**Background**

Casing assembly lines take large curved panels from upright racks and lay them flat on a machine, which now needs two people. The panels weigh 15 to 50 kg, measure up to 1,550 by 950 mm, curve to about 8 m radius and have a smooth, airtight face. We want a hand-guided vacuum lifter on its own column jib, with a gripper that turns the panel, so that one person can do the job.

**Goals**

- Lift 50 kg at 0.5 m/s or faster, and raise an upright panel's lower edge from the floor to 1.1 m.
- Turn the panel under power between upright and level, and hold it at any angle between.
- Serve points 1.6 to 2.6 m from the jib's axis over 160°, and turn the panel 300° about the vertical.
- Need no more than 60 N of push to guide.
- Let the operator move the gripping points by hand, without tools.
- Handle 200 panels a shift, two shifts a day.

**Constraints**

- The grip must hold at least twice the load, as EN 13155 asks.
- No slip at the controls may drop a panel in the air.
- If power, air or suction fails, the panel stays held and moves no more than 0.5 m.
- Supplies are 400 V three-phase for a motor of up to 4 kW, and air at 6 bar. Electrical gear is to be IP55.
- The hall has 5.1 m of clear height. The machine may weigh 600 kg.
- We build 40 a year, to sell at about €28,000 with material and labour under €14,000.
- The maker is a small fabrication and machine shop. It has no budget for dies, patterns or moulds, and its lathe swings 320 mm.

## Design

**What hangs on the hook**

The panel is the smaller part of the load. I estimate the hanging tool at 107 kg, so with 50 kg the lift needs 157 × 9.81 = 1,540 N.

An ordinary chain hoist could carry that, but at about 0.13 m/s it is far too slow, and the cups would still need their own pump. A vacuum lift tube raises the load and feeds the cups from one blower. A 250 mm tube gives 0.0491 m² × 40 kPa = 1,960 N. A 200 mm tube would give only 1,260 N.

A 4 kW side-channel blower moves 120 m³/h at 40 kPa. Through that area it is worth 0.68 m/s before throttling losses.

**Keeping the panel under the tube**

The bellows has no guide, so the tool hangs wherever its weight puts it. With the tilt pivot straight under the tube, an upright panel's face would lie 205 mm ahead and pull the tool over. I put the pivot 257 mm behind the head's axis. With the frame leaning 8°, the middle of the cups' plane then lies within about 60 mm of the plumb line through the head's flange, upright or level.

This calls for a C-shaped frame that reaches back, down and forward again. A sliding trim weight ahead of the head balances it; its ten steel plates weigh about 27 kg.

The frame is 50.8 mm square S235 tube. With the frame leaning 8°, the upper mitre sees about 490 N m from panel and carrier. With a 4.76 mm wall that is about 43 MPa; with 3 mm it would be 61 MPa. At 19°, the most I expect, the thicker wall sees about 570 N m and 50 MPa. This weld bends at every lift, so beam and leg get the thicker wall, and strut and foot keep 3 mm.

The frame is welded airtight and carries the cups' vacuum itself. Only four short spiral hoses, 38 mm in bore, remain between strut and cups.

**Turning the panel**

Panel and carrier, about 70 kg at up to 0.29 m from the pivot, need 199 N m. By hand that is about 300 N at the panel's edge. An electric actuator would need a cable across the swivel. Air is already there, so a standard 100 × 200 mm cylinder does the work.

Its leverage is poorest at the level end, 59 mm. There it pulls 4,418 N × 0.059 m = 261 N m against the 139 N m needed. An 80 mm bore gives 161 N m, but only 120 N m if the air sags to 4.5 bar, which is too little.

The rod's pin sits 127 mm from the pivot. At 135 mm the stroke would swing the carrier only 97°, and the frame would have to lean at least 8° with the panel upright and at most 15° with it level, where I estimate 7 to 19°. At 127 mm the fork's nose still clears the lever by 3.5 mm, and the cylinder's clevis clears the leg by 2.7 mm. Those are drawn sizes; weld distortion can use them up, so both gaps must be checked on the first frame and carrier, when tacked and again when fully welded.

Piloted check valves on both ports hold the angle if air is lost. The pivot is a 25 mm pin of 42CrMo4 in two flanged bronze bushes.

**Four cups that follow the panel**

Four 215 mm cups sit on ball studs, so they settle on the curve. At the 31 kPa needed to hover with 50 kg, they hold 4 × 0.0363 m² × 31 kPa = 4.5 kN square to the panel. At a friction of 0.5 that is 2.2 kN in shear, against 490 N of panel.

Two cup bars slide on the carrier's rails and two holders slide on each bar, all locked by wing screws. The sleeves have 2.7 mm of play for tube tolerance, seam and paint.

**One hand for up, down and hover**

A twist grip turns an acetal disc over a tapering port, which lets outside air up the hollow handle into the tube. Shut, the load rises; open, it sinks. A centring spring of 0.7 N m returns the grip to hover.

Vacuum under the whole 126 mm disc could press it down with 387 N. At a friction of 0.15 that takes 2.4 N m to turn, and the grip would stay where it was left. The seat is therefore relieved, except for a 2 mm land round the port and a hub.

**When something fails**

One air line holds two spring-shut valves open, one at the handle and one at the swivel. Emptying that line seals the tube above and below. The hanging weight then keeps up the vacuum that holds the panel.

Release is a separate button. Its air passes only after a second between 18.5 and 23 kPa, which is about what the empty tool needs. The lightest panel hovers at (107 + 15) × 9.81 / 0.0491 = 24.4 kPa. The margin is small, and a panel under about 8 kg would not be protected. A second release button therefore stands beside the twist grip, in series with the first and about 275 mm from it, so that letting go of a panel takes both hands. A tongue on the control valve's flange carries it; it costs one more valve and some tube.

**The jib**

Trolley, swivel, tool and panel come to about 179 kg. At 2.9 m, with the jib's own weight, they put 6 kN m into the post. The track's two channels alone would reach about 230 MPa, which is yield. A heavier track would add mass for the operator to swing. A 38 mm tube brace that leaves the post 0.51 m above the track's middle carries the pull at about 30 MPa.

The post turns in two sealed flange bearings. The tool hangs from an M16 rod end rated at 26 kN static, whose ball lets the swivel follow a pull from any side.

**Made from stock, forty times a year**

The price aim and the lack of patterns rule out a cast frame. Tubes are sawn and mitred, plates are laser-cut, bosses and the supply hose's spigot are turned, and MAG welding joins them before painting. Bores that must line up are finished after welding.

The head drum must be bored for its floor after the handle duct is welded in, but a duct that reaches 750 mm from the drum's axis cannot swing in our lathe. A short stub goes in first, and the assembly then swings about 276 mm. The duct is butt-welded on afterwards.

Head floor, top cap and valve housing are turned aluminium. Cylinder, most valves, cups, blower, hoses and bearings are catalogue parts.

**Hoses, assembly and service**

The 60 mm supply hose hangs in loops from two trolleys behind the load trolley, with the air tube tied to it. Slack loops of air tube pass the swivel, and two coils, one beside the lift tube and one inside it, follow the stroke. No electric part rides on the tool.

The column is anchored first, then the jib goes in with its bearings. The trolleys enter the track's open end before its stop is bolted in. The swivel and the lift tube follow, then the tool, finished on the bench. Blower, filter and switchgear come last. The control valve's housing comes off with four screws, and its seat once the hover pin's screw is out as well.

The carrier is welded shut round its cup bars. That saves bolted joints, but the bars cannot be taken out.

**Check against the brief**

- Payload: met on the estimated tool mass, 1,960 N against 1,540 N.
- Speed: to be tested; I expect about 0.69 m/s with 50 kg, since the blower moves more air at 31 kPa than at 40.
- Lift: met. The lower edge reaches about 1.29 m; the tube's full stroke is 1.5 m.
- Upright to level: to be tested with 15 and 50 kg. The carrier swings 106°, from about 5 to 111° against the frame, so the frame must lean at least 5° when upright and at most 21° when level. I estimate 7 to 19° before trimming, which leaves 2° at each end.
- Holding the angle: to be tested. The check valves trap the air in the cylinder, but trapped air gives a little under load and can leak.
- Reach: met, 1.4 to 2.9 m over 180°.
- Turning: met with the tool lowered, 340°. High up, the tool brushes the hose loops aside as it turns; that is to be tested.
- Guiding force: to be tested.
- Moving the cups without tools: met. Resetting hover or trim for another weight does take tools.
- Duty: to be tested, at the frame's upper mitre first. That weld's fatigue life at 400 panels a day isn't shown yet and must be worked out before release.
- Holding force: met, 4.6 times the load in shear at a friction of 0.5. On an oily panel at 0.25 it is 2.3 times.
- No drop by a slip at the controls: to be tested with the lightest panel, pressing each release button alone.
- Failure of a supply: to be tested. I expect up to 0.4 m of travel, the worst case being a supply hose that comes off during fast lowering.
- Supplies and protection: met, with a 4 kW motor, 6 bar air and IP55 or better.
- Height: met, 4.57 m.
- Mass: about 500 kg estimated, to be weighed.
- Price: not costed. Stock sections, laser-cut plate and catalogue units serve it, but quotes and shop hours must still be added up against the €14,000.

design.py (build123d, millimetres) builds the pieces and their assembly, and ends with product, the parts list, where each made piece names the folder of its shop programs. Its other words: bodies: what moves as one, the first standing still; joins: how the copies of a body hold; joints: a tree, each at 0 in the pose drawn; stops: copies that meet at the end of a range; loops: pins that close a linkage; couples: gears, screws, belts and cables; springs: their two ends; cables: drawn only; order: each copy with the way it comes from, and how far; show: about six seconds of the product at work; stands: false if it is held, hung or bolted down; mounted: what a wall, door or bench holds; window: a spring in windows of both bodies; slings: cloth or cord fast to two bodies; yearly: how many are made in a year; spec: the ratings, loads, sizes and flows of such a product; drives: what moves each axis; tools: tool points with their payload. Part 1 of 5:

FILE: design.py
"""Vacuum tube lifter on a column jib, with an air-tilted gripper of four cups for large panels."""

import math
from collections import namedtuple
from itertools import accumulate

from build123d import *


LOW = (Align.CENTER, Align.CENTER, Align.MIN)
HIGH = (Align.CENTER, Align.CENTER, Align.MAX)
X, Y, Z = Vector(1, 0, 0), Vector(0, 1, 0), Vector(0, 0, 1)

Cut = namedtuple("Cut", "section length start end", defaults=(0, 0))  # a sawn length along z, with its mitres
Bore = namedtuple("Bore", "at along d depth pitch blind", defaults=(0, False))  # a drilled hole, tapped if it has a pitch
Groove = namedtuple("Groove", "d z width")


def sin(degrees):
    return math.sin(math.radians(degrees))


def cos(degrees):
    return math.cos(math.radians(degrees))


def tan(degrees):
    return math.tan(math.radians(degrees))


def polar(r, degrees, z=0):
    return Vector(r * cos(degrees), r * sin(degrees), z)


def box_section(w, h, wall, r):
    return {"type": "box", "w": w, "h": h, "wall": wall, "r": r}


def tube_section(d, wall):
    return {"type": "tube", "d": d, "wall": wall}


# ---------------------------------------------------------------- stock and threads
SHEET_3, SHEET_4, SHEET_5, SHEET_6, SHEET_8, SHEET_10, SHEET_16, SHEET_19 = 3.04, 3.42, 4.76, 6.35, 7.94, 9.53, 15.88, 19.05
WALL, CORNER = 3, 6  # of the square tubes
FRAME_W, BAR_W, SLEEVE_W, BOX_W = 50.8, 38.1, 47.625, 76.2
SLEEVE_WALL = 3.4  # leaves 2.7 of play on a bar, for the tubes' tolerance, their seam and the paint
BEAM_WALL = 4.76  # of beam and leg, whose mitre lies furthest from the load and bends with every lift
BEAM_TUBE = box_section(FRAME_W, FRAME_W, BEAM_WALL, CORNER)
FRAME_TUBE = box_section(FRAME_W, FRAME_W, WALL, CORNER)
BAR_TUBE = box_section(BAR_W, BAR_W, WALL, CORNER)
BOX_TUBE = box_section(BOX_W, BOX_W, WALL, CORNER)
BOSS_EDGE = 0.5  # chamfers of turned bosses
RUBBER, SQUEEZED = 2, 1.7  # gasket sheet, free and fitted
UNSTRETCHED = 0.96  # a soft sleeve's bore as sold, as a share of what it grips
PITCH = {5: 0.8, 6: 1, 8: 1.25, 10: 1.5, 12: 1.75, 14: 2, 16: 2}
CLEAR = {5: 5.5, 6: 6.6, 8: 9, 10: 11, 12: 13.5, 14: 16, 16: 17.5, 20: 22}
HEX = {5: (8, 3.5, 4.7), 6: (10, 4, 5.2), 8: (13, 5.3, 6.8), 10: (16, 6.4, 8.4), 12: (18, 7.5, 10.8), 14: (21, 8.8, 12.8), 16: (24, 10, 14.8), 20: (30, 12.5, 18)}  # flats, head, nut
M36_FINE = (36, 1.5)
G18, G14, G12, G34 = (9.73, 0.907), (13.16, 1.337), (20.96, 1.814), (26.44, 1.814)  # ISO 228 pipe threads: diameter, pitch


def through_port(at, thickness):
    """G1/8 from below and from above, and the passage between the two."""
    return [Bore(at, Z, G18[0], 8, G18[1], True), Bore(at + Z * thickness, -Z, G18[0], 8, G18[1], True), Bore(at, Z, 6, thickness - 8)]


# ---------------------------------------------------------------- axes
SLEW_RANGE = 90  # each way
TRAVEL_RANGE = (-1000, 500)
SWIVEL_RANGE = 170  # each way; the air line allows no more
LIFT_RANGE = (-250, 1250)  # paid out
TILT = 27  # the cups' plane against the leaning frame
TILT_RANGE = (5.1 - TILT, 111.2 - TILT)  # from one end of the cylinder to the other; with the tool's lean, from past upright to past level
GRIP_RANGE = 45  # each way from hovering, to which it springs back: shut it lifts, open it lowers
PAYLOAD = 50

# ---------------------------------------------------------------- head; x along the beam, z = 0 on the beam's top
HEAD_Z = 2130
LEAN = 8  # the tube's lowest folds bend until the weight hangs under it
DRUM_D, DRUM_WALL, DRUM_BOTTOM, DRUM_TOP = 247.65, 4.76, 20, 219
DRUM_SEAT_D, DRUM_SEAT_L, DRUM_LEAD_IN = 241, 29, (0.9, 2.5)  # bored for the floor once the duct's stub is welded in; the lead-in's rise and length
FLANGE_D, FLANGE_PCD, PASSAGE = 210, 180, 35
FLANGE_ANGLES = range(30, 360, 60)
FLOOR_Z, FLOOR_H, FLOOR_D, FLOOR_RIM_D = SHEET_8, 39, 240.4, 247
FLOOR_POCKET_D, FLOOR_WEB, FLOOR_PORT = 150, 20, 40
RECESS_D, GASKET_D, GASKET_BORE = 86, 85, 68  # in head floor and spindle, so that their flanges close metal to metal
O_RING_BORE, O_RING_CORD = 234, 4
O_RING_GROOVE = Groove(234.6, 15.5, 5.4)  # below the bolts, so that the ring passes no hole
FLOOR_SCREW_Z, FLOOR_SCREW_ANGLES = 37, (-124, -4, 116)
GAUGE_Z, GAUGE_ANGLE = 60, -35
DUCT_D, DUCT_Z, DUCT_START = 57.15, 82, -114
DUCT_PORT_D = 57.5
DRUM_H = DRUM_TOP - DRUM_BOTTOM
DRUM_HOLES = [*(Bore(polar(DRUM_D / 2, a, FLOOR_SCREW_Z - DRUM_BOTTOM), -polar(1, a), CLEAR[8], 10) for a in FLOOR_SCREW_ANGLES),
              Bore(polar(DRUM_D / 2, GAUGE_ANGLE, GAUGE_Z - DRUM_BOTTOM), -polar(1, GAUGE_ANGLE), G18[0], 11, G18[1])]
RELEASE_SIZE, RELEASE_FOOT, RELEASE_Y, RELEASE_BORE = (60, 94, 70), (92, 8), 15, 25  # the release valve stands on the floor, inside the drum
RELEASE_SCREWS = [(x, y) for x in (-38, 38) for y in (-16, 30)]
RELEASE_VENT, RELEASE_VENT_D, RELEASE_PILOTS = (0, 54), 12, [(-23, 52), (23, 52)]  # through floor and flange, behind the beam
FLOOR_PILOT_HOLES = [Bore((*at, 0), Z, 5, 7, PITCH[5], True) for at in RELEASE_PILOTS]
FLOOR_HOLD_AT, HOLD_FITTING_HOLE, HOLD_TUBE, HOLD_BORE = polar(86, 120), 18, 6, 4  # the hold line's way through floor and flange, and its tube
FLOOR_HOLD_HOLES = through_port(FLOOR_HOLD_AT, FLOOR_H)
FLOOR_HOLES = [*(Bore(polar(FLANGE_PCD / 2, a), Z, 10, 20, PITCH[10], True) for a in FLANGE_ANGLES), *FLOOR_HOLD_HOLES,
               *(Bore(polar(FLOOR_D / 2, a, FLOOR_SCREW_Z - FLOOR_Z), -polar(1, a), 8, 17, PITCH[8], True) for a in FLOOR_SCREW_ANGLES),
               *(Bore((*at, FLOOR_WEB), -Z, 6, 11, PITCH[6], True) for at in RELEASE_SCREWS),
               *FLOOR_PILOT_HOLES, *(Bore((*at, FLOOR_WEB), -Z, 3, 13) for at in RELEASE_PILOTS), Bore((*RELEASE_VENT, 0), Z, RELEASE_VENT_D, FLOOR_WEB + 6)]
UNION_R, UNION_ANGLE, UNION_Z, UNION_HOLE = 155, 140, 100, 17  # the air coil's lower end, behind the drum
COLLAR_Z, COLLAR_H = 152, 38
COLLAR_OPEN, COLLAR_FLAT, COLLAR_BEND, COLLAR_EAR, COLLAR_HOLE_AT = 8, 6, 5, 28, 12  # half the gap in degrees; flat, radius and ear at each end

# trim weight
TRIM_X, TRIM_W, TRIM_L, TRIM_H = 258, 92, 290, 192
TRIM_ARM = Cut(BAR_TUBE, 169)
TRIM_CAP_W, TRIM_STOP_D = 35, 50  # the stop on the arm's end is wider than the sleeve
TRIM_CAP_HOLES = [Bore((0, 0, SHEET_8), -Z, 10, SHEET_8 + 8, PITCH[10])]
TRIM_RODS, TRIM_ROD_L = (-90, 90), 215
TRIM_PLATES, TRIM_PLATE_W, TRIM_PLATE_L = 10, 78, 276
TROUGH_H = (TRIM_H - 1) / 2
TRAY_L = TRIM_L - 2 * SHEET_3
LID_L = TRAY_L - 1

# ---------------------------------------------------------------- C-frame, welded airtight: it carries the vacuum to the cups
BEAM_END, LEG_X, KNEE_Z, STRUT_SLOPE = 48, -688, -457, 50
PIVOT = Vector(-257, 0, -762)
STRUT_L = (KNEE_Z - PIVOT.Z) / sin(STRUT_SLOPE)
HEEL_X, FOOT_END = LEG_X + STRUT_L * cos(STRUT_SLOPE), -303
BEAM = Cut(BEAM_TUBE, BEAM_END - LEG_X, 0, 45)
LEG = Cut(BEAM_TUBE, -FRAME_W / 2 - KNEE_Z, -45, (90 - STRUT_SLOPE) / 2)
STRUT = Cut(FRAME_TUBE, STRUT_L, -(90 - STRUT_SLOPE) / 2, STRUT_SLOPE / 2)
FOOT = Cut(FRAME_TUBE, FOOT_END - HEEL_X, -STRUT_SLOPE / 2, 0)
DRAIN_X, MANIFOLD_X, MANIFOLD_SCREWS = -70, -157, (-14, 14)
BEAM_HOLES = [Bore((FRAME_W / 2, 0, BEAM_END), -X, PASSAGE, 16), Bore((-FRAME_W / 2, 0, BEAM_END - DRAIN_X), X, CLEAR[5], 8)]
MANIFOLD_PAD_HOLES = [Bore((x, 0, SHEET_10), -Z, 5, SHEET_10 + 6, PITCH[5]) for x in MANIFOLD_SCREWS]
HOSE_D, HOSE_BORE, HOSE_PITCH = 45, 38.1, 11
HOSE_LAP, HOSE_SWELL = 24, 2.5  # on a spigot, where it swells on each side of its clip
SPIGOT_TUBE = tube_section(HOSE_BORE, 1.6)
SPIGOT = Cut(SPIGOT_TUBE, 26)
BRANCH_ANGLE = 40
BRANCH = Cut(SPIGOT_TUBE, 58, 90 - BRANCH_ANGLE, 0)
BRANCH_AT, SPIGOT_AT, INTERLOCK_AT, SENSE_AT = 180, 358, 181, 95  # along the strut
SPIGOT_PORT = 32
STRUT_HOLES = [*(Bore((0, FRAME_W / 2, at), -Y, SPIGOT_PORT, FRAME_W + 12) for at in (BRANCH_AT, SPIGOT_AT)), Bore((0, FRAME_W / 2, SENSE_AT), -Y, CLEAR[5], 8)]
CHEEK_L, CHEEK_R = 68, 22
PIVOT_D, PIVOT_HEAD_D, PIVOT_HEAD_H = 25, 38, 5  # pin 25 f7
CHEEK_HOLES = [Bore((0, 0, 0), Z, PIVOT_D, SHEET_6 + 10)]
BUSH_D, BUSH_L, BUSH_FLANGE_D, BUSH_FLANGE_T = 32, 20, 39, 3.5
PIVOT_GRIP = FRAME_W + 2 * SHEET_6
PIVOT_GROOVE = Groove(23.9, PIVOT_GRIP + 0.6, 1.3)  # DIN 471
ANCHOR = Vector(-631, 0, -179)  # the cylinder's rear pin
EAR_R, EAR_BACK, EAR_TOP = 24, -74, 120
PIN_D, PIN_BUSH_D, PIN_BUSH_L, PIN_BOSS_D, PIN_BOSS_HOLE = 20, 23, 15, 28.575, 28.8
REAR_BOSS_L, ROD_BOSS_L = 59.6, 19.6
TAB_W, TAB_H, TAB_HOLES, TAB_DROP = 46, 42, (-11.5, 11.5), 21
TIE_Z, TIE_Y, TIE_LUG_H = -270, -45, 54
VALVE_X, VALVE_Z = -349, -86

# ---------------------------------------------------------------- handle and control valve
DROP_X = LEG_X - FRAME_W / 2 - 2 * SHEET_5 - DUCT_D / 2
GRIP_X, GRIP_Z = -737, -710
DUCT_TUBE = tube_section(DUCT_D, 2.1)
DUCT_SEAM = -135  # the stub is short enough for the drum to swing in the lathe; the seam to the duct is dressed flush
DUCT_STUB, DUCT = Cut(DUCT_TUBE, DUCT_START - DUCT_SEAM), Cut(DUCT_TUBE, DUCT_SEAM - DROP_X, 0, 45)
CROSS = Cut(BOX_TUBE, 176)
RISER, RISER_Y = Cut(box_section(63.5, 127, WALL, CORNER), 30), -22.5  # leads the air from the shut-off valve's port to the drop
RISER_Z = GRIP_Z + BOX_W / 2
RISER_TOP = RISER_Z + RISER.length + SHEET_10
DROP, DROP_PORT = Cut(DUCT_TUBE, DUCT_Z - RISER_TOP, -45, 0), 50
SHUT_OFF_Y, SHUT_OFF_PORT = -56, 29
HOVER_VALVE_Y, SOCKET_D, SOCKET_L = -20, 26.4, 15  # on the cross tube's front
POPPET_D, POPPET_T, POPPET_STEM, POPPET_LIFT = 33.5, 6, 10, 14  # it passes the valve's thread
CROSS_HOLES = [Bore((BOX_W / 2, 0, CROSS.length / 2 + SHUT_OFF_Y), -X, SHUT_OFF_PORT, 14), Bore((0, BOX_W / 2, CROSS.length / 2 + HOVER_VALVE_Y), -Y, 16, 12)]
RISER_LID_HOLES = [Bore((0, SHUT_OFF_Y - RISER_Y, SHEET_10), -Z, M36_FINE[0], SHEET_10 + 15, M36_FINE[1])]
HOUSING_D, HOUSING_H, CAVITY_D, CAVITY_H = 159, 48, 130, 33
HOUSING_PCD, HOUSING_ANGLES = 144, range(60, 360, 90)
SILENCER_Z, SILENCER_ANGLES = 19.5, (78, 120)
DISC_D, DISC_T, SEAT_SKIM = 126, 12, 0.5  # the seat is faced flat under the disc
SEAT_FLOOR, SEAT_LAND, SEAT_HUB_R, SEAT_BLEND = SEAT_SKIM + 0.3, 2, 16, 9  # it is relieved so deep, but for a land round the port and a hub
HOUSING_HOLES = [*(Bore(polar(HOUSING_PCD / 2, a), Z, 6, 14, PITCH[6], True) for a in HOUSING_ANGLES),
                 *(Bore(polar(HOUSING_D / 2, a, SILENCER_Z), -polar(1, a), G34[0], 28, G34[1]) for a in SILENCER_ANGLES)]
DISC_STOP_R, DISC_STOP_ANGLE = 54.5, 112
PORT_R, PORT_LAP = (14, 47), 2  # the opening into the cross tube; shut, the disc laps its tip by 2 degrees
PORT_TIP = polar(sum(PORT_R) / 2, 180 - GRIP_RANGE + PORT_LAP)
STEM_TIP, STEM_D, STEM_FLATS, STEM_FLAT_TO, STEM_COLLAR_D = 8, 20, 14, 13, 30
STEM_COLLAR = (27.5, CAVITY_H - 1.5)
SPRING_D, SPRING_WIRE, SPRING_FREE, SPRING_COILS = 27, 2, 21, 3
SPRING_CUP_D, SPRING_CUP_H, SPRING_CUP_FLOOR = 36, 18, 1.5
DISC_TOP = DISC_T - SEAT_SKIM
SPRING_FITTED = STEM_COLLAR[0] - DISC_TOP - SPRING_CUP_FLOOR
CENTRING_ANGLE, CENTRING_PIN_D, DRIVE_PIN_R, DRIVE_PIN_L, HOVER_PIN_R = 280, 8, 38, 12, 58  # both pins stand between the centring spring's legs
CENTRING_R, CENTRING_WIRE, CENTRING_PITCH, CENTRING_COILS, CENTRING_ARCS, CENTRING_REACH = 21.25, 2.5, 2.7, 3, 16, 62  # so many arcs to a coil
CENTRING_BEND, CENTRING_Z, CENTRING_PRELOAD = (CENTRING_PIN_D + CENTRING_WIRE) / 2, DISC_TOP + 1.75, 45  # wound up so many degrees, it holds with 0.7 N m
HOVER_RANGE, HOVER_FOOT_D = (-10, 4), 12  # the hover pin's slot: 50 kg hovers at -9 degrees, 15 kg at 1
DISC_HOLES = [Bore(polar(DRIVE_PIN_R, CENTRING_ANGLE, DISC_T), -Z, 6, DISC_T + 6, PITCH[6])]
HOVER_PIN_HOLES = [Bore((0, 0, 0), Z, 6, 8, PITCH[6], True)]
GRIP_D, GRIP_L, GRIP_FLANGE_D, GRIP_BORE, GRIP_DEEP = 46, 119, 68, 20, 112
GRIP_BAR_SPIGOT = 16
BUTTON_Y, BUTTON_Z, BUTTON_SCREWS = 78, -643, (-24, 24)
BUTTON_BAR, BUTTON_LEG = (76, 22), (-16, 44, 75)  # the tab's bar, and the middle, width and length of its leg on the cross tube
HANDLE_STOP_AT, HANDLE_STOP_THREAD, HANDLE_STOP_ARM = (72, 28), (22, 1), 40  # on the same tab, over the far grip
SECOND_RELEASE_AT, SECOND_RELEASE_SCREWS, SECOND_RELEASE_TONGUE = 98, (-14, 14), (64, 50)  # beside the twist grip, on a tongue of the valve flange
TIES_ON_DUCT, TIES_ON_DROP, BUNDLE_D = (-235, -463), (45, -205, -488), 14

# ---------------------------------------------------------------- cup carrier; x toward the load, z along the cup bars, origin on the pivot
RAIL_X, MIDDLE_Z, RAIL_GAP, CARRIER_W = 65, 202.5, 105, 860
RAIL_ZS = (MIDDLE_Z - RAIL_GAP / 2, MIDDLE_Z + RAIL_GAP / 2)
RAIL = Cut(BAR_TUBE, CARRIER_W - BAR_W, -45, 45)
END_BAR = Cut(BAR_TUBE, RAIL_GAP, -45, 45)
MIDDLE_BAR = Cut(BAR_TUBE, RAIL_GAP - BAR_W)
LEVER_ANGLE, LEVER_TAIL, PAD_L = 29, 26, 60
PAD_Z = RAIL_ZS[0] - BAR_W / 2 - SHEET_5
LEVER = Cut(box_section(FRAME_W, BAR_W, WALL, CORNER), LEVER_TAIL + PAD_Z / cos(LEVER_ANGLE), 0, LEVER_ANGLE)
LEVER_BOSS_D, LEVER_BOSS_L = 41.275, FRAME_W - 2 * BUSH_FLANGE_T - 0.4
LEVER_HOLES = [Bore((0, BAR_W / 2, LEVER_TAIL), -Y, 41.5, BAR_W + 15)]
ROD_EYE, LUG_R = Vector(8, 0, 127), 19.5
SLEEVE = Cut(box_section(SLEEVE_W, SLEEVE_W, SLEEVE_WALL, 5), 76)
SLEEVE_HOLES = [Bore((-SLEEVE_W / 2, 0, SLEEVE.length / 2), X, CLEAR[8], 8)]
SLEEVE_SHIFT = (SLEEVE_W - BAR_W) / 2 - SLEEVE_WALL  # the screw draws the sleeve's front wall onto the bar
CUP_BAR, CUP_BAR_Y = Cut(BAR_TUBE, 456), 149
CUP_BAR_HOLES = [Bore((BAR_W / 2, 0, z), -X, 5, 8, PITCH[5]) for z in (22, CUP_BAR.length - 22)]  # screw heads keep a slack holder on the bar
CUP_BAR_X = RAIL_X - SLEEVE_SHIFT + SLEEVE_W / 2 + BAR_W / 2
HOLDER_X = CUP_BAR_X - SLEEVE_SHIFT + SLEEVE_W / 2 + BAR_W / 2
HOLDER_Y, HOLDER_SLEEVE_Z, CUP_Y, CUP_Z, CUP_SPIGOT_Y = 130, 128, 205, 108, 265
HOLDER = Cut(box_section(BAR_W, BOX_W, WALL, CORNER), 167)
CUP_BOSS_D, CUP_BOSS_L, CUP_BOSS_OUT = 31.75, 16, 3
HOLDER_HOLES = [Bore((BAR_W / 2, 0, CUP_Y - HOLDER_Y), -X, 32, 15), Bore((-BAR_W / 2, 0, CUP_SPIGOT_Y - HOLDER_Y), X, SPIGOT_PORT, 15)]
CUP_D, CUP_HUB_D, CUP_DEPTH, BALL_D, BALL_H = 215, 130, 20, 22, 15
BALL_X = HOLDER_X + BAR_W / 2 + CUP_BOSS_OUT + BALL_H
PANEL_R, PANEL_SKIN, PANEL_RIM = 8000, 3, 32
CUP_TILT = math.degrees(math.asin(CUP_Y / (PANEL_R - CUP_DEPTH)))
PANEL_AXIS_X = BALL_X - (PANEL_R - CUP_DEPTH) * cos(CUP_TILT)
PANEL_TOP, PANEL_BOTTOM = [(520, 632), (0, 573), (-420, 605)], [(-860, -242), (-130, -292), (660, -137)]  # its two arcs, in y and z

# ---------------------------------------------------------------- tilt cylinder 100 x 200, ports and mountings to ISO 15552; z from its rear pin toward the rod
BORE, STROKE, ROD_D, CAP_W, TIE_GRID, CLOSED = 100, 200, 25, 116, 89, 603
CLEVIS_Z, CLEVIS_GAP, CLEVIS_W = 28, 60, 110
REAR_CAP, FRONT_CAP, NOSE_Z, NOSE_D, CAP_SPIGOT = (42, 80), (356, 407), 440, 58, 18
PORT_ZS = (61, 378)
BARREL_D, CAP_COLLAR_D, CAP_COLLAR_L = 106, 110, 10
CAP_NOTCH, REAR_NOTCH_H, FRONT_NOTCH_H = 26, 12, 9  # at the caps' corners, for the nuts
FORK_L, FORK_NOSE, FORK_W, FORK_GAP, ROD_THREAD_L = 80, 25, 40, 20, 40  # ISO 8140, M20 x 1.5
REAR_PIN_GRIP = CLEVIS_W + 6.2  # clevis and two washers
REAR_PIN_GROOVES = [Groove(19, -1.3, 1.3), Groove(19, REAR_PIN_GRIP, 1.3)]  # DIN 471
ROD_PIN_GROOVE, ROD_PIN_HEAD = Groove(19, FORK_W + 0.2, 1.3), (24, 3)
PIN_NOSE, PIN_PLAY = 3, 0.04  # beyond a circlip's groove; f7

# ---------------------------------------------------------------- lift tube and swivel; z = 0 under the top cap
TUBE_TOP = 3450
TUBE_CREST, TUBE_ROOT, TUBE_PITCH, TUBE_WALL = 254, 246, 11, 1.5
BOOT_R, BOOT_FOLDS, CUFF_H, CUFF_D, TUBE_LAP = 1150, 7, 45, 252, 12
CUFF_BORE = DRUM_D - 0.8  # the band clamps squeeze the cuffs by the difference
TUBE_BOTTOM = HEAD_Z + DRUM_TOP * cos(LEAN) + BOOT_R * sin(LEAN)
BEARING_BORE, BEARING_D, BEARING_W, BEARING_Z = 60, 95, 18, 8  # 6012
CAP_GROOVE = Groove(98.5, BEARING_Z - 3.15, 3.15)  # DIN 472
CAP_THROAT, SEAL_SHAFT, SEAL_D, SEAL_W, SEAL_Z = 84, 70, 90, 10, 34
SPINDLE_END, SPINDLE_BORE, SPINDLE_FLANGE_Z, SPINDLE_TOP, SPINDLE_WEB = -16, 46, 58, 70, 8
SPINDLE_THREAD, SPINDLE_RELIEF = (BEARING_BORE, 2), Groove(57, -1, 4)  # M60 x 2
SPACER_D, SPACER_BORE, SPACER_L, TAB_WASHER_T = 69.85, 60.2, 9.5, 1.5  # the spacer brings the nut out of the cap, where a hook spanner reaches it
KEYWAY_W, KEYWAY_FLOOR, KEYWAY_END = 9.5, 27, 1  # for the tab washer MB12
WEB_HOLE_R, WEB_HOLE_D = 16, 12  # with the suction valve's seat, six holes throttle the suction, so that the empty tool rises little faster than the loaded one
INLET_FLANGE_D, INLET_THROAT, INLET_PCD, INLET_ANGLES = 124, 66, 110, (30, 150, 210, 330)
FLAP_Z = SPINDLE_TOP - SQUEEZED
SPINDLE_HOLES = [*(Bore(polar(INLET_PCD / 2, a, SPINDLE_TOP), -Z, 6, 18, PITCH[6]) for a in INLET_ANGLES),
                 *(Bore(polar(WEB_HOLE_R, a, FLAP_Z), -Z, WEB_HOLE_D, 14) for a in range(0, 360, 60)), Bore((0, 0, FLAP_Z), -Z, 6, 14, PITCH[6])]
FLAP_D = 56
INLET = Cut(BOX_TUBE, 90)
INLET_PORT, INLET_Z = 50, SPINDLE_TOP + SHEET_8 + INLET.length / 2
INLET_HOLES = [Bore((0, s * BOX_W / 2, INLET.length / 2), -Y * s, INLET_PORT, 22) for s in (-1, 1)]
SUCTION_PAD_W, SUCTION_PAD_HOLES = 58, [Bore((0, 0, SHEET_10), -Z, M36_FINE[0], SHEET_10 + 15, M36_FINE[1])]
SUPPLY_D, SUPPLY_BORE, SUPPLY_PITCH, SUPPLY_CUFF = 68, 60.325, 14, 45
INLET_SPIGOT_L, INLET_NOSE_D, INLET_NOSE_L, INLET_SPIGOT_BORE, INLET_SPIGOT_STEP = 60, 41, 15, 52, 5  # its nose is the suction valve's seat
INLET_BEAD_D, INLET_BEAD_Z, INLET_CLIP_ZS = 63, 47, (22, 37)  # two clips hold the hose behind the bead
LID_Z = SPINDLE_TOP + SHEET_8 + INLET.length
HANGER_EYE, HANGER_PIN_D, HANGER_PIN_L = 36, 16, 40  # the rod end's centre above the lid; shoulder screw ISO 7379
EYE_D, EYE_W, EYE_BALL_D, EYE_BALL_W, EYE_STUD = 42, 15, 28.6, 21, (-66, -26)  # rod end M16 to ISO 12240-4
SWIVEL_STOP_R, SWIVEL_STOP_D, SWIVEL_STOP_L = 90, 16, 60
COIL_ANGLE, COIL_ARM_R, COIL_ARM_SCREWS = 135, 215, (85, 108)
CAP_HOLES = [Bore(polar(r, COIL_ANGLE, CUFF_H), -Z, 8, 16, PITCH[8], True) for r in COIL_ARM_SCREWS]
CAP_STOP_HOLE = Bore(polar(SWIVEL_STOP_R, 45, CUFF_H), -Z, SWIVEL_STOP_D, 28, 0, True)
COIL_D, COIL_PITCH, COIL_TUBE, COIL_BORE = 80, 52, 10, 6.5
CAP_HOLD_R, CAP_HOLD_ANGLE = 100, 110  # the hold line passes the cap, and runs down inside the lift tube as a coil
CAP_HOLD_HOLES = through_port(polar(CAP_HOLD_R, CAP_HOLD_ANGLE), CUFF_H)
HOLD_COIL_D, HOLD_COIL_TURNS, HOLD_COIL_ZS, HOLD_COIL_TAIL = 100, 10, (2370, 3070), 280

# ---------------------------------------------------------------- column jib; x from the slew axis along the track
JIB_ANGLE, REACH, TRACK_Z = 45, 2400, 3700
TRACK_H, TRACK_FLANGE, TRACK_SLOT = 76.2, 31.75, 25.4
TRACK = Cut({"type": "channel", "w": TRACK_H, "h": TRACK_FLANGE, "wall": SHEET_5}, 3050)
TRACK_STRIP = Cut({"type": "rect", "w": SHEET_6, "h": 63.5}, TRACK.length)
TRACK_W = TRACK_SLOT + 2 * TRACK_FLANGE
WHEEL_D, WHEEL_W, WHEEL_Y, WHEEL_BASE, AXLE_D = 60, 20, 15, 140, 15
AXLE_Z = TRACK_Z + SHEET_5 + WHEEL_D / 2
TROLLEY_L, TROLLEY_T, HOSE_TROLLEY_L, HOSE_TROLLEY_XS, HOSE_CREST_Z = 220, 12, 80, (-540, -1100), 3590
GUIDE_D, GUIDE_H, GUIDE_PIN, GUIDE_X = 22, 10, 8, 92  # rollers in the slot
ROLLER_D = 40
TRAVEL_BUFFER_D, TRAVEL_BUFFER_H, TRAVEL_BUFFER_STUD = 30, 30, 23
TRAVEL_BUFFER_Y, TRAVEL_BUFFER_DROP = 28, 22  # under the track; the hose trolleys pass between the two
STOP_YOKE_X, YOKE_PITCH, YOKE_RIM = REACH + TRAVEL_RANGE[0] - TROLLEY_L / 2 - TRAVEL_BUFFER_H, 580, 25
YOKE_XS = [STOP_YOKE_X + k * YOKE_PITCH for k in (-1, 1, 2, 3)]
END_STOP_XS = (REACH + TRAVEL_RANGE[0] + HOSE_TROLLEY_XS[1] - HOSE_TROLLEY_L - ROLLER_D / 2, REACH + TRAVEL_RANGE[1] + TROLLEY_L / 2 + ROLLER_D / 2)
POST_W, POST_Z = 101.6, 3680
POST = Cut(box_section(POST_W, POST_W, SHEET_6, 10), 620)
POST_HOLES = [Bore((-POST_W / 2, 0, POST.length / 2), X, 6, 12)]  # vent
TRACK_HOLES = [Bore((0, 0, x - POST_W / 2), Y, CLEAR[12], 12) for x in END_STOP_XS]
BRACE_Z, BRACE_SLOPE, BRACE_END, STAY_XS = 4250, 9, 2815, (1000, 1950)  # the brace comes down to the track, and diagonals close the first two bays
STAY_Z = TRACK_Z + TRACK_H + SHEET_6
BRACE = Cut(BAR_TUBE, (BRACE_END - POST_W / 2) / cos(BRACE_SLOPE), BRACE_SLOPE, 0)
TIE_PLATE_XS, TIE_PLATE_TOE, BEAD_ROOM = (2560, 2740), (70, 6), 12  # the plates' length on the brace; length and height of their tapered ends


def brace_z(x):
    """The height of the brace's middle."""
    return BRACE_Z - (x - POST_W / 2) * tan(BRACE_SLOPE)


def diagonal(x0, x1):
    """From under the brace at the face x0 to the foot of the face x1: its upper end's height, and its cut."""
    top, foot = brace_z(x0) - BAR_W - BEAD_ROOM, STAY_Z + BAR_W / 2 + BEAD_ROOM
    slope = math.floor(math.degrees(math.atan2(top - foot, x1 - x0)))
    return foot + (x1 - x0) * tan(slope), Cut(BAR_TUBE, (x1 - x0) / cos(slope), slope, slope)


STAYS = [Cut(BAR_TUBE, brace_z(x) - BAR_W / 2 / cos(BRACE_SLOPE) - STAY_Z, 0, -BRACE_SLOPE) for x in STAY_XS]
DIAGONAL_XS = [(POST_W / 2, STAY_XS[0] - BAR_W / 2), (STAY_XS[0] + BAR_W / 2, STAY_XS[1] - BAR_W / 2)]
DIAGONAL_ZS, DIAGONALS = zip(*(diagonal(*xs) for xs in DIAGONAL_XS))
STUB_D, STUB_L, STUB_SHOULDER_D, STUB_SHOULDER_L, STUB_SPIGOT_L = 40, 45, 50, 20, 14
UCF_W, UCF_GRID, UCF_FLANGE, UCF_HUB, UCF_H, UCF_RIM = 130, 102, 16, 36, 51.2, 53  # as a flanged bearing unit UCF208
STUB_GAPS = (0, 3)  # the lower bearing carries the jib; the upper one is set along its stub
BRACKET_ZS = (POST_Z - SHEET_16 - STUB_SHOULDER_L - UCF_H, POST_Z + POST.length + SHEET_16 + STUB_SHOULDER_L + STUB_GAPS[1] + UCF_H)
BUFFER_D, BUFFER_H, BUFFER_STUD, BUFFER_Y = 50, 50, 28, 300
STOP_ARM = Cut(FRAME_TUBE, 2 * BUFFER_Y + 70)
STOP_ARM_HOLES = [Bore((FRAME_W / 2, 0, STOP_ARM.length / 2 + y), -X, CLEAR[10], 9) for y in (-BUFFER_Y, BUFFER_Y)]
BRACKET_W, SLEW_OFFSET = 150, FRAME_W + BUFFER_H + TRACK_W / 2  # the track meets a buffer square on
COLUMN_W, COLUMN_TOP, GUSSET_L = 177.8, 4570, 150
COLUMN_TUBE = Cut(box_section(COLUMN_W, COLUMN_W, SHEET_6, 12), COLUMN_TOP - SHEET_19)
BASE_W, BASE_BACK, ANCHOR_GRID = 600, 720, 500
BLOWER_X, BLOWER_FEET = -510, (140, 300)
FILTER_Z, FILTER_SCREWS, PIPE_CLIP_ZS, PIPE_OFF = 1300, (-230, 230), (2100, 3000), 80
BREAKER_Z, BREAKER_SCREWS, REGULATOR_Z, REGULATOR_SCREWS = 1450, (-97, 97), 1100, (-45, 45)
STOP_STATION_Z, DUMP_VALVE_Z = 1660, 1260  # their brackets are like the regulator's
EARTH_Z, TUBE_CLIP_ZS, TUBE_OFF = 1240, (1500, 2400, 3300), 20
COLUMN_HOLES = [*(Bore((COLUMN_W / 2, 0, z - SHEET_19), -X, 6, 14, PITCH[6]) for z in TUBE_CLIP_ZS),
                *(Bore((0, -COLUMN_W / 2, z - SHEET_19), Y, 6, 14, PITCH[6]) for z in (*(FILTER_Z + s for s in FILTER_SCREWS), *PIPE_CLIP_ZS)),
                *(Bore((0, COLUMN_W / 2, z - SHEET_19), -Y, 6, 14, PITCH[6]) for z in (EARTH_Z, *(BREAKER_Z + s for s in BREAKER_SCREWS))),
                *(Bore((s, COLUMN_W / 2, z - SHEET_19), -Y, 6, 14, PITCH[6]) for z in (REGULATOR_Z, STOP_STATION_Z) for s in REGULATOR_SCREWS),
                *(Bore((COLUMN_W / 2, s, DUMP_VALVE_Z - SHEET_19), -X, 6, 14, PITCH[6]) for s in REGULATOR_SCREWS),
                Bore((-COLUMN_W / 2, 0, 300), X, 8, 14)]  # the last one vents it
BASE_HOLES = [Bore((BLOWER_X + i * BLOWER_FEET[1] / 2, j * BLOWER_FEET[0] / 2, SHEET_19), -Z, 12, SHEET_19 + 8, PITCH[12]) for i in (-1, 1) for j in (-1, 1)]


# ---------------------------------------------------------------- bought units
WELD_NUT_H, PORT_NUT_H, KNOB_STUD, WASHER_6 = 6.5, 4, 16, (12, 6.4, 1.6)
VALVE_SIZE, PILOT_SIZE, VALVE_PORTS = (78, 30, 58), (33, 30, 48), (-12, 12)
VALVE_Y = FRAME_W / 2 - CORNER - SHEET_5  # the face of a tab that a valve is screwed to
MANIFOLD_SIZE, MANIFOLD_PORTS = (46, 22, 50), [(15, 1, 8), (0, -1, 8), (-15, -1, HOLD_TUBE), (-15, 1, HOLD_TUBE)]  # x, up or down, tube
TRIP_PORTS = [(16, -1, 8), (16, 1, 8), (0, 1, HOLD_TUBE), (-16, 1, HOLD_TUBE)]  # air in, air on, and the hold line to suction valve and tool
COLLET_H, HOLD_FITTING, ELBOW_H, ELBOW_REACH = 15, (G18[0], 6, 13, 19, HOLD_TUBE), 14, 21
HOVER_VALVE_D, HOVER_VALVE_L, HANDLE_STOP_SIZE, FLOW_VALVE_THREAD = 30, 44, (30, 44, 40), (10, 1)
INTERLOCK_SIZE, BUTTON_SIZE, BUTTON_PITCH = (75, 30, 40), (96, 48, 36), 24
SECOND_RELEASE_SIZE = (30, 44, 36)
EXTENSION_L, SILENCER_L = 21, 52
BARREL_VALVE_D, BARREL_VALVE_L, BARREL_VALVE_ENDS = 41, 112, 11  # the shut-off valve on the handle, the suction valve on the swivel, and the relief valve on the blower
GAITER_NECK, GAITER_D, GAITER_LAP, RING_L, LOCKNUT_H = 50, 54, 8, 25, 10
PISTON_H, FLOW_H, FLOW_TUBE_Z = 40, 56, 38
TIE_W, TIE_T, CLIP_W, CLIP_T, BAND_T = 8, 1.5, 12, 0.7, 0.8
CLIP_LOCK, RIB = (8, 16, 10), 0.12  # a hose's rib is that share of its pitch high
BLOWER_AXIS_Z, BLOWER_INLET, BLOWER_TEE_Y = 230, Vector(65, -300, 62), -228
FILTER_D, FILTER_H, FILTER_OFF = 200, 340, 115
FILTER_PORTS = [Bore(Vector(0, -FILTER_OFF, FILTER_H / 2 - 70) - way * FILTER_D / 2, way, G14[0], 12, G14[1]) for way in (Y, X)]  # for its gauge and the vacuum switch
BREAKER_GLANDS, STOP_GLAND = [(-22, -80, 72), (22, -80, 72), (25, -80, 14)], (20, 27)  # for the control cables
BREAKER_H, BREAKER_LID_SCREWS = 95, (76, 136)
STOP_STATION_SIZE, DUMP_VALVE_SIZE, DUMP_COIL_Y, PRESSURE_SWITCH_H = (68, 53), (30, 90, 36), 22, 60

# ---------------------------------------------------------------- where the groups stand
TOOL = Pos(DRUM_TOP * sin(LEAN) + BOOT_R * (1 - cos(LEAN)), 0, HEAD_Z) * Rot(0, -LEAN, 0)
CARRIER = TOOL * Pos(PIVOT) * Rot(0, TILT, 0)
TO_ROD_EYE = PIVOT + ROD_EYE.rotate(Axis.Y, TILT) - ANCHOR
SPAN = TO_ROD_EYE.length
CYLINDER = TOOL * Pos(ANCHOR) * Rot(0, math.degrees(math.atan2(TO_ROD_EYE.X, TO_ROD_EYE.Z)), 0)
ROD_END = CYLINDER * Pos(0, 0, SPAN)
ON_STRUT = TOOL * Pos(LEG_X, 0, KNEE_Z) * Rot(0, 90 + STRUT_SLOPE, 0)
CONTROL = TOOL * Pos(GRIP_X, -CROSS.length / 2 - 2 * SHEET_6, GRIP_Z) * Rot(90, 0, 0)
CAP = Pos(0, 0, TUBE_TOP)
TROLLEY = Rot(0, 0, JIB_ANGLE)
SPINDLE = TROLLEY * CAP
JIB = TROLLEY * Pos(-REACH, 0, 0)
COLUMN = JIB * Pos(-SLEW_OFFSET - COLUMN_W / 2, 0, 0)
SIDES = (-1, 1)


def facing(at, way, across=None):
    """A place whose z points along way."""
    return Plane(at, z_dir=way, x_dir=across).location if across else Plane(at, z_dir=way).location


def spot(place, *at):
    return (place * Pos(*at)).position if at else place.position


def heading(place, way=Z):
    return spot(place, way) - place.position


BRANCHES = [ON_STRUT * facing((0, s * FRAME_W / 2, BRANCH_AT), Z * cos(BRANCH_ANGLE) + Y * s * sin(BRANCH_ANGLE), Z * sin(BRANCH_ANGLE) - Y * s * cos(BRANCH_ANGLE)) for s in SIDES]
STRUT_SPIGOTS = [ON_STRUT * facing((0, s * FRAME_W / 2, SPIGOT_AT), Y * s, X) for s in SIDES]
HOLDERS = [CARRIER * Pos(HOLDER_X, s * HOLDER_Y, MIDDLE_Z + k * CUP_Z) * Rot(-90 * s, 0, 0) for s in SIDES for k in SIDES]
HOLDER_SPIGOTS = [holder * facing((-BAR_W / 2, 0, CUP_SPIGOT_Y - HOLDER_Y), -X, Z) for holder in HOLDERS]
INLET_MOUTH = SPINDLE * facing((0, -BOX_W / 2, INLET_Z), -Y, X)
COIL_ENDS = [TOOL * Pos(polar(UNION_R, UNION_ANGLE, UNION_Z + SHEET_5)), CAP * Pos(polar(COIL_ARM_R, COIL_ANGLE, CUFF_H)) * Rot(180, 0, 0)]
UNION_H, UNION_DEEP = 20, 15
FLOOR_HOLD_PORTS = [TOOL * Pos(0, 0, FLOOR_Z) * facing(hole.at, -hole.along) for hole in FLOOR_HOLD_HOLES[:2]]  # below and above
CAP_HOLD_PORTS = [CAP * facing(hole.at, -hole.along, polar(1, CAP_HOLD_ANGLE)) for hole in CAP_HOLD_HOLES[:2]]

# the way of each cup hose, about the head; each has 60 to spare at full tilt with bars and holders slid right out
CUP_HOSE_WAYS = [
    [(-494, -140, -755), (-459, -162, -806), (-404, -195, -846), (-352, -233, -856), (-283, -286, -827), (-236, -292, -769)],
    [(-466, -141, -692), (-496, -186, -632), (-511, -226, -588), (-478, -282, -547), (-357, -277, -520), (-251, -262, -506), (-148, -263, -490)],
    [(-485, 145, -770), (-481, 201, -803), (-424, 271, -821), (-329, 288, -792), (-247, 281, -753)],
    [(-473, 178, -711), (-372, 298, -755), (-266, 357, -739), (-207, 376, -671), (-182, 365, -584), (-151, 321, -509), (-97, 281, -490)]]
# the supply hose's two loops, about the trolley
SUPPLY_WAY = [(10, -280, 3540), (25, -395, 3330), (32, -405, 2950), (30, -388, 2660), (5, -383, 2540), (-30, -362, 2425), (-85, -308, 2305), (-155, -220, 2225), (-265, -45, 2185),
              (-320, 50, 2200), (-370, 140, 2255), (-405, 220, 2345), (-427, 285, 2465), (-433, 333, 2655), (-440, 350, 2950), (-465, 320, 3300), (-515, 190, 3535),
              (HOSE_TROLLEY_XS[0], 0, HOSE_CREST_Z), (-530, -190, 3535), (-485, -320, 3250), (-455, -328, 2850), (-482, -230, 2550), (-535, -168, 2432), (-590, -103, 2368), (-650, -20, 2322),
              (-705, 65, 2300), (-780, 178, 2302), (-852, 310, 2347), (-898, 397, 2420), (-937, 478, 2545), (-990, 540, 2900), (-1045, 455, 3300), (-1090, 235, 3545)]
SUPPLY_TIES = (6, 10, 22, 26, 0)  # points of that way
COIL_WAY = [(-112, 140, 2345), (-142, 142, 2485), (-182, 142, 2620), (-208, 140, 2740), (-230, 135, 3000), (-205, 138, 3250), (-168, 150, 3390)]

# ================================================================ features that many pieces share
def sawn(cut):
    """A length of stock section along z; a mitre moves its cut along z by tan(mitre) x x."""
    s = cut.section
    over = s.get("w", s.get("d"))
    with BuildPart() as bar:
        with BuildSketch(Plane.XY.offset(-over)):
            if s["type"] == "box":
                RectangleRounded(s["w"], s["h"], s["r"])
                RectangleRounded(s["w"] - 2 * s["wall"], s["h"] - 2 * s["wall"], s["r"] - s["wall"], mode=Mode.SUBTRACT)
            elif s["type"] == "tube":
                Circle(s["d"] / 2)
                Circle(s["d"] / 2 - s["wall"], mode=Mode.SUBTRACT)
            elif s["type"] == "channel":
                Rectangle(s["w"], s["h"], align=(Align.CENTER, Align.MIN))
                with Locations((0, s["wall"])):
                    Rectangle(s["w"] - 2 * s["wall"], s["h"], align=(Align.CENTER, Align.MIN), mode=Mode.SUBTRACT)
            else:
                Rectangle(s["w"], s["h"])
        extrude(amount=cut.length + 2 * over)
        split(bisect_by=Plane((0, 0, 0), z_dir=(-sin(cut.start), 0, cos(cut.start))), keep=Keep.TOP)
        split(bisect_by=Plane((0, 0, cut.length), z_dir=(-sin(cut.end), 0, cos(cut.end))), keep=Keep.BOTTOM)
    return bar.part


def pilot(bore):
    """Diameter and full depth of the drill that makes the hole, or goes before its tap."""
    if bore.pitch:
        return round(bore.d - bore.pitch + 0.01, 1) if bore.d < 14 else round((bore.d - bore.pitch) * 2) / 2, bore.depth + 3 * bore.pitch * bore.blind
    return bore.d, bore.depth


def drill(bores):
    """Takes holes out of the part that is being built; a blind one ends in its pilot drill's point."""
    for bore in bores:
        with Locations(Plane(bore.at, z_dir=bore.along)):
            Cylinder(bore.d / 2, bore.depth, align=LOW, mode=Mode.SUBTRACT)
            if bore.blind:
                d, depth = pilot(bore)
                Cylinder(d / 2, depth, align=LOW, mode=Mode.SUBTRACT)
                with Locations((0, 0, depth)):
                    Cone(d / 2, 0, 0.3 * d, align=LOW, mode=Mode.SUBTRACT)


def sawn_and_drilled(cut, bores):
    with BuildPart() as bar:
        add(sawn(cut))
        drill(bores)
    return bar.part


def contour(steps, edge=1.0, inside=False):
    """(r, z) along turned steps (d, from z, to z), with a chamfer on every corner that stands out."""
    way, points = (1 if inside else -1), []
    for k, (d, z0, z1) in enumerate(steps):
        before, after = (steps[j][0] if 0 <= j < len(steps) else d + way * 9 for j in (k - 1, k + 1))
        points += [(d / 2 + way * edge, z0), (d / 2, z0 + edge)] if (before - d) * way > 2 * edge else [(d / 2, z0)]
        points += [(d / 2, z1 - edge), (d / 2 + way * edge, z1)] if (after - d) * way > 2 * edge else [(d / 2, z1)]
    return points


def revolved(points):
    with BuildPart() as body:
        with BuildSketch(Plane.XZ):
            Polygon(*points, align=None)
        revolve(axis=Axis.Z)
    return body.part


def solid_of(outline):
    return revolved([(0, outline[0][1]), *outline, (0, outline[-1][1])])


def cut_groove(groove, outside_d=None):
    """A groove in a bore, or with outside_d one in a shaft."""
    with BuildSketch(Plane.XY.offset(groove.z)) as ring:
        Circle((outside_d + 2 if outside_d else groove.d) / 2)
        if outside_d:
            Circle(groove.d / 2, mode=Mode.SUBTRACT)
    return extrude(ring.sketch, amount=groove.width, dir=Z, mode=Mode.SUBTRACT)


def ring(d, bore, h):
    with BuildPart() as body:
        with BuildSketch():
            Circle(d / 2)
            Circle(bore / 2, mode=Mode.SUBTRACT)
        extrude(amount=h)
    return body.part


def end_plate(w, h, r, thickness, hole=0):
    with BuildPart() as plate:
        with BuildSketch():
            RectangleRounded(w, h, r)
            if hole:
                Circle(hole / 2, mode=Mode.SUBTRACT)
        extrude(amount=thickness)
    return plate.part


def bolt_ring(d, bore, thickness, pcd, angles, hole):
    with BuildPart() as flange:
        with BuildSketch():
            Circle(d / 2)
            Circle(bore / 2, mode=Mode.SUBTRACT)
            with Locations(*(polar(pcd / 2, a) for a in angles)):
                Circle(hole / 2, mode=Mode.SUBTRACT)
        extrude(amount=thickness)
    return flange.part


def eye_plate(width, reach, thickness, hole):
    """A tongue from its straight edge at x = -reach to a round end about the hole at the origin."""
    with BuildPart() as plate:
        with BuildSketch():
            Rectangle(reach, width, align=(Align.MAX, Align.CENTER))
            Circle(width / 2)
            Circle(hole / 2, mode=Mode.SUBTRACT)
        extrude(amount=thickness)
    return plate.part


def tangent(point, radius, way):
    """Where a line from point touches the circle about the origin."""
    far = math.hypot(*point)
    touch = polar(radius, math.degrees(math.atan2(point[1], point[0]) + way * math.acos(radius / far)))
    return touch.X, touch.Y


# ================================================================ column and jib
def make_base_plate():
    with BuildPart() as plate:
        with BuildSketch():
            with Locations(((BASE_W / 2 - BASE_BACK) / 2, 0)):
                RectangleRounded(BASE_W / 2 + BASE_BACK, BASE_W, 25)
            with GridLocations(ANCHOR_GRID, ANCHOR_GRID, 2, 2):
                Circle(CLEAR[20] / 2, mode=Mode.SUBTRACT)
        extrude(amount=SHEET_19)
        drill(BASE_HOLES)
    return plate.part


def make_column():
    return sawn_and_drilled(COLUMN_TUBE, COLUMN_HOLES)


def make_column_cap():
    return end_plate(COLUMN_W - SHEET_6, COLUMN_W - SHEET_6, 10, SHEET_5)


def make_gusset():
    with BuildPart() as gusset:
        with BuildSketch():
            Polygon((15, 0), (GUSSET_L, 0), (GUSSET_L, 20), (20, GUSSET_L), (0, GUSSET_L), (0, 15), align=None)  # the corner clears the bead
        extrude(amount=SHEET_10)
    return gusset.part


def make_bearing_bracket():
    with BuildPart() as bracket:
        with BuildSketch() as flat:
            with Locations((-SLEW_OFFSET, 0)):
                Rectangle(SLEW_OFFSET + BRACKET_W / 2, BRACKET_W, align=(Align.MIN, Align.CENTER))
            fillet(flat.vertices().group_by(Axis.X)[-1], 20)
            with GridLocations(UCF_GRID, UCF_GRID, 2, 2):
                Circle(CLEAR[14] / 2, mode=Mode.SUBTRACT)
        extrude(amount=SHEET_16)
    return bracket.part

def make_post():
    return sawn_and_drilled(POST, POST_HOLES)


def make_post_cap():
    return end_plate(POST_W + 16, POST_W + 16, 18, SHEET_16, STUB_D + 0.4)


def make_stop_arm():
    """Lies across the column and carries the buffers that end the slew."""
    return sawn_and_drilled(STOP_ARM, STOP_ARM_HOLES)


STUB_OUTLINE = contour([(STUB_D, -STUB_SPIGOT_L, 0), (STUB_SHOULDER_D, 0, STUB_SHOULDER_L), (STUB_D - 0.02, STUB_SHOULDER_L, STUB_SHOULDER_L + STUB_L)])  # 40 h7


def make_slew_stub():
    return solid_of(STUB_OUTLINE)


def make_track_channel():
    return sawn_and_drilled(TRACK, TRACK_HOLES)


def make_track_strip():
    return sawn(TRACK_STRIP)


def yoke(below):
    """Straddles the track and reaches so far under it; the origin is the middle of the slot's lower edge."""
    with BuildPart() as plate:
        with BuildSketch():
            with Locations((0, -below)):
                RectangleRounded(TRACK_W + 2 * YOKE_RIM, below + TRACK_H + SHEET_6 + YOKE_RIM, 10, align=(Align.CENTER, Align.MIN))
            Rectangle(TRACK_W, TRACK_H, align=(Align.CENTER, Align.MIN), mode=Mode.SUBTRACT)
            Rectangle(TRACK_STRIP.section["h"] + 14, TRACK_H + SHEET_6, align=(Align.CENTER, Align.MIN), mode=Mode.SUBTRACT)  # clears the strip's beads
            Rectangle(TRACK_SLOT, TRACK_H + 2 * below, mode=Mode.SUBTRACT)
        extrude(amount=SHEET_10)
    return plate.part


def make_track_yoke():
    """Welded on over the channels and their strip; it keeps the channels from spreading or closing."""
    return yoke(0)


def make_stop_yoke():
    """Carries the buffers that stop the load trolley ahead of the stored hose."""
    with BuildPart() as plate:
        add(yoke(TRAVEL_BUFFER_DROP + 18))
        drill([Bore((s * TRAVEL_BUFFER_Y, -TRAVEL_BUFFER_DROP, 0), Z, CLEAR[8], SHEET_10) for s in SIDES])
    return plate.part


def make_brace():
    return sawn(BRACE)


def make_long_stay():
    return sawn(STAYS[0])


def make_middle_stay():
    return sawn(STAYS[1])


def make_long_diagonal():
    return sawn(DIAGONALS[0])


def make_short_diagonal():
    return sawn(DIAGONALS[1])


def make_tie_plate():
    """Stands on the track's strip on each side of the brace, and leads its pull into the track; the origin is on the strip, where the lap begins."""
    (x0, x1), (toe, toe_h) = TIE_PLATE_XS, TIE_PLATE_TOE
    lap, (h0, h1) = x1 - x0, (brace_z(x) + 6 - STAY_Z for x in TIE_PLATE_XS)
    with BuildPart() as plate:
        with BuildSketch():
            Polygon((-toe, 0), (lap + toe, 0), (lap + toe, toe_h), (lap, h1), (0, h0), (-toe, toe_h), align=None)
        extrude(amount=SHEET_5)
    return plate.part


# ================================================================ swivel
def make_inlet_box():
    return sawn_and_drilled(INLET, INLET_HOLES)


INLET_FLANGE_HOLES = [Bore(polar(INLET_PCD / 2, a), Z, CLEAR[6], SHEET_8 + 4) for a in INLET_ANGLES]


def make_inlet_flange():
    """Its finger meets the pin on the top cap before the air line is wound up."""
    half = SWIVEL_STOP_R * sin(180 - SWIVEL_RANGE) - SWIVEL_STOP_D / 2
    side = [(-45, 30), (12 - SWIVEL_STOP_R, half), (-8 - SWIVEL_STOP_R, half)]
    with BuildPart() as flange:
        with BuildSketch():
            Circle(INLET_FLANGE_D / 2)
            Polygon(*side, *((x, -y) for x, y in side[::-1]), align=None)
            Circle(INLET_THROAT / 2, mode=Mode.SUBTRACT)
        extrude(amount=SHEET_8)
        drill(INLET_FLANGE_HOLES)
    return flange.part


def make_inlet_lid():
    return end_plate(BOX_W, BOX_W, CORNER, SHEET_8, CLEAR[16])


def make_suction_pad():
    with BuildPart() as pad:
        add(end_plate(SUCTION_PAD_W, SUCTION_PAD_W, 10, SHEET_10))
        drill(SUCTION_PAD_HOLES)
    return pad.part


INLET_SPIGOT_OUTLINE = [*contour([(INLET_NOSE_D, -INLET_NOSE_L, -WALL), (INLET_PORT - 0.4, -WALL, 0), (SUPPLY_BORE, 0, INLET_BEAD_Z)], BOSS_EDGE)[:-2], (SUPPLY_BORE / 2, INLET_BEAD_Z - 2),
                        (INLET_BEAD_D / 2, INLET_BEAD_Z + 1), (INLET_BEAD_D / 2, INLET_BEAD_Z + 4), (SUPPLY_BORE / 2 - 1, INLET_SPIGOT_L)]
INLET_SPIGOT_INSIDE = contour([(SHUT_OFF_PORT, -INLET_NOSE_L, INLET_SPIGOT_STEP), (INLET_SPIGOT_BORE, INLET_SPIGOT_STEP, INLET_SPIGOT_L)], BOSS_EDGE, inside=True)


def make_inlet_spigot():
    with BuildPart() as spigot:
        add(solid_of(INLET_SPIGOT_OUTLINE))
        add(solid_of(INLET_SPIGOT_INSIDE), mode=Mode.SUBTRACT)
    return spigot.part


def make_gasket():
    return ring(GASKET_D, GASKET_BORE, RUBBER)


def make_flap():
    """Non-return flap: the blower's draught lifts its rim off the six holes in the spindle."""
    with BuildPart() as flap:
        with BuildSketch():
            Circle(FLAP_D / 2)
            Circle(WASHER_6[0] / 2 + 0.2, mode=Mode.SUBTRACT)  # round the spacer that its screw tightens on
        extrude(amount=RUBBER)
    return flap.part


SPINDLE_OUTLINE = contour([(BEARING_BORE, SPINDLE_END, BEARING_Z + BEARING_W), (SEAL_SHAFT, BEARING_Z + BEARING_W, SPINDLE_FLANGE_Z), (INLET_FLANGE_D, SPINDLE_FLANGE_Z, SPINDLE_TOP)], 1.5)
SPINDLE_INSIDE = contour([(SPINDLE_BORE, SPINDLE_END, FLAP_Z - SPINDLE_WEB), (0, FLAP_Z - SPINDLE_WEB, FLAP_Z)], inside=True)[:3]
SPINDLE_RECESS = contour([(0, FLAP_Z - SPINDLE_WEB, FLAP_Z), (RECESS_D, FLAP_Z, SPINDLE_TOP)], 0.5, inside=True)[-3:]


def make_swivel_spindle():
    with BuildPart() as spindle:
        add(solid_of(SPINDLE_OUTLINE))
        add([solid_of(SPINDLE_INSIDE), solid_of(SPINDLE_RECESS)], mode=Mode.SUBTRACT)
        cut_groove(SPINDLE_RELIEF, BEARING_BORE)
        drill(SPINDLE_HOLES)
        with BuildSketch(Plane.YZ.offset(KEYWAY_FLOOR)):
            with Locations((0, SPINDLE_END)):
                SlotCenterToCenter(2 * (KEYWAY_END - SPINDLE_END), KEYWAY_W, rotation=90)
        extrude(amount=BEARING_BORE / 2 - KEYWAY_FLOOR, mode=Mode.SUBTRACT)
    return spindle.part


def make_bearing_spacer():
    return boss(SPACER_D, SPACER_BORE, SPACER_L)


CAP_OUTLINE = contour([(DRUM_D, 0, CUFF_H)])
CAP_INSIDE = contour([(BEARING_D - 0.02, 0, BEARING_Z + BEARING_W), (CAP_THROAT, BEARING_Z + BEARING_W, SEAL_Z), (SEAL_D, SEAL_Z, CUFF_H)], inside=True)  # 95 M7, 90 H8


def make_top_cap():
    with BuildPart() as cap:
        add(solid_of(CAP_OUTLINE))
        add(solid_of(CAP_INSIDE), mode=Mode.SUBTRACT)
        cut_groove(CAP_GROOVE)
        drill([*CAP_HOLES, CAP_STOP_HOLE, *CAP_HOLD_HOLES])
    return cap.part


def make_coil_arm():
    with BuildPart() as arm:
        with BuildSketch():
            with Locations(((COIL_ARM_R + COIL_ARM_SCREWS[0]) / 2, 0)):
                SlotCenterToCenter(COIL_ARM_R - COIL_ARM_SCREWS[0], 34)
            with Locations(*((r, 0) for r in COIL_ARM_SCREWS)):
                Circle(CLEAR[8] / 2, mode=Mode.SUBTRACT)
            with Locations((COIL_ARM_R, 0)):
                Circle(UNION_HOLE / 2, mode=Mode.SUBTRACT)
        extrude(amount=SHEET_5)
    return arm.part


# ================================================================ head and trim weight
DRUM_INSIDE = [(DRUM_SEAT_D / 2 + DRUM_LEAD_IN[0], 0), (DRUM_SEAT_D / 2, DRUM_LEAD_IN[1]), (DRUM_SEAT_D / 2, DRUM_SEAT_L), (DRUM_D / 2 - DRUM_WALL, DRUM_SEAT_L + DRUM_LEAD_IN[1])]


def make_head_drum():
    with BuildPart() as drum:
        add(ring(DRUM_D, DRUM_D - 2 * DRUM_WALL, DRUM_H))
        add(solid_of(DRUM_INSIDE), mode=Mode.SUBTRACT)
        drill([*DRUM_HOLES, Bore((-DRUM_D / 2, 0, DUCT_Z - DRUM_BOTTOM), X, DUCT_PORT_D, 20)])
    return drum.part


FLOOR_OUTLINE = contour([(FLOOR_RIM_D, 0, DRUM_BOTTOM - FLOOR_Z), (FLOOR_D, DRUM_BOTTOM - FLOOR_Z, FLOOR_H)], 0.6)  # the drum stands on the rim
FLOOR_INSIDE = contour([(RECESS_D, 0, SQUEEZED), (FLOOR_PORT, SQUEEZED, FLOOR_WEB), (FLOOR_POCKET_D, FLOOR_WEB, FLOOR_H)], 0.5, inside=True)


def make_head_floor():
    with BuildPart() as floor:
        add(solid_of(FLOOR_OUTLINE))
        add(solid_of(FLOOR_INSIDE), mode=Mode.SUBTRACT)
        cut_groove(O_RING_GROOVE, FLOOR_D)
        drill(FLOOR_HOLES)
    return floor.part


def make_union_tab():
    return eye_plate(34, UNION_R - DRUM_D / 2, SHEET_5, UNION_HOLE)


COLLAR_MID, EAR_MID = DRUM_D / 2 + SHEET_5 / 2, COLLAR_BEND + SHEET_5 / 2  # radii of the strip's middle
COLLAR_KNEE = polar(COLLAR_MID, 180 - COLLAR_OPEN) + polar(COLLAR_FLAT, 270 - COLLAR_OPEN)
EAR_ROOT = COLLAR_KNEE + polar(EAR_MID, 180 - COLLAR_OPEN) - Y * EAR_MID
COLLAR_HOLES = [Bore((EAR_ROOT.X - COLLAR_HOLE_AT, EAR_ROOT.Y + SHEET_5 / 2, COLLAR_H / 2), -Y, CLEAR[10], 22)]
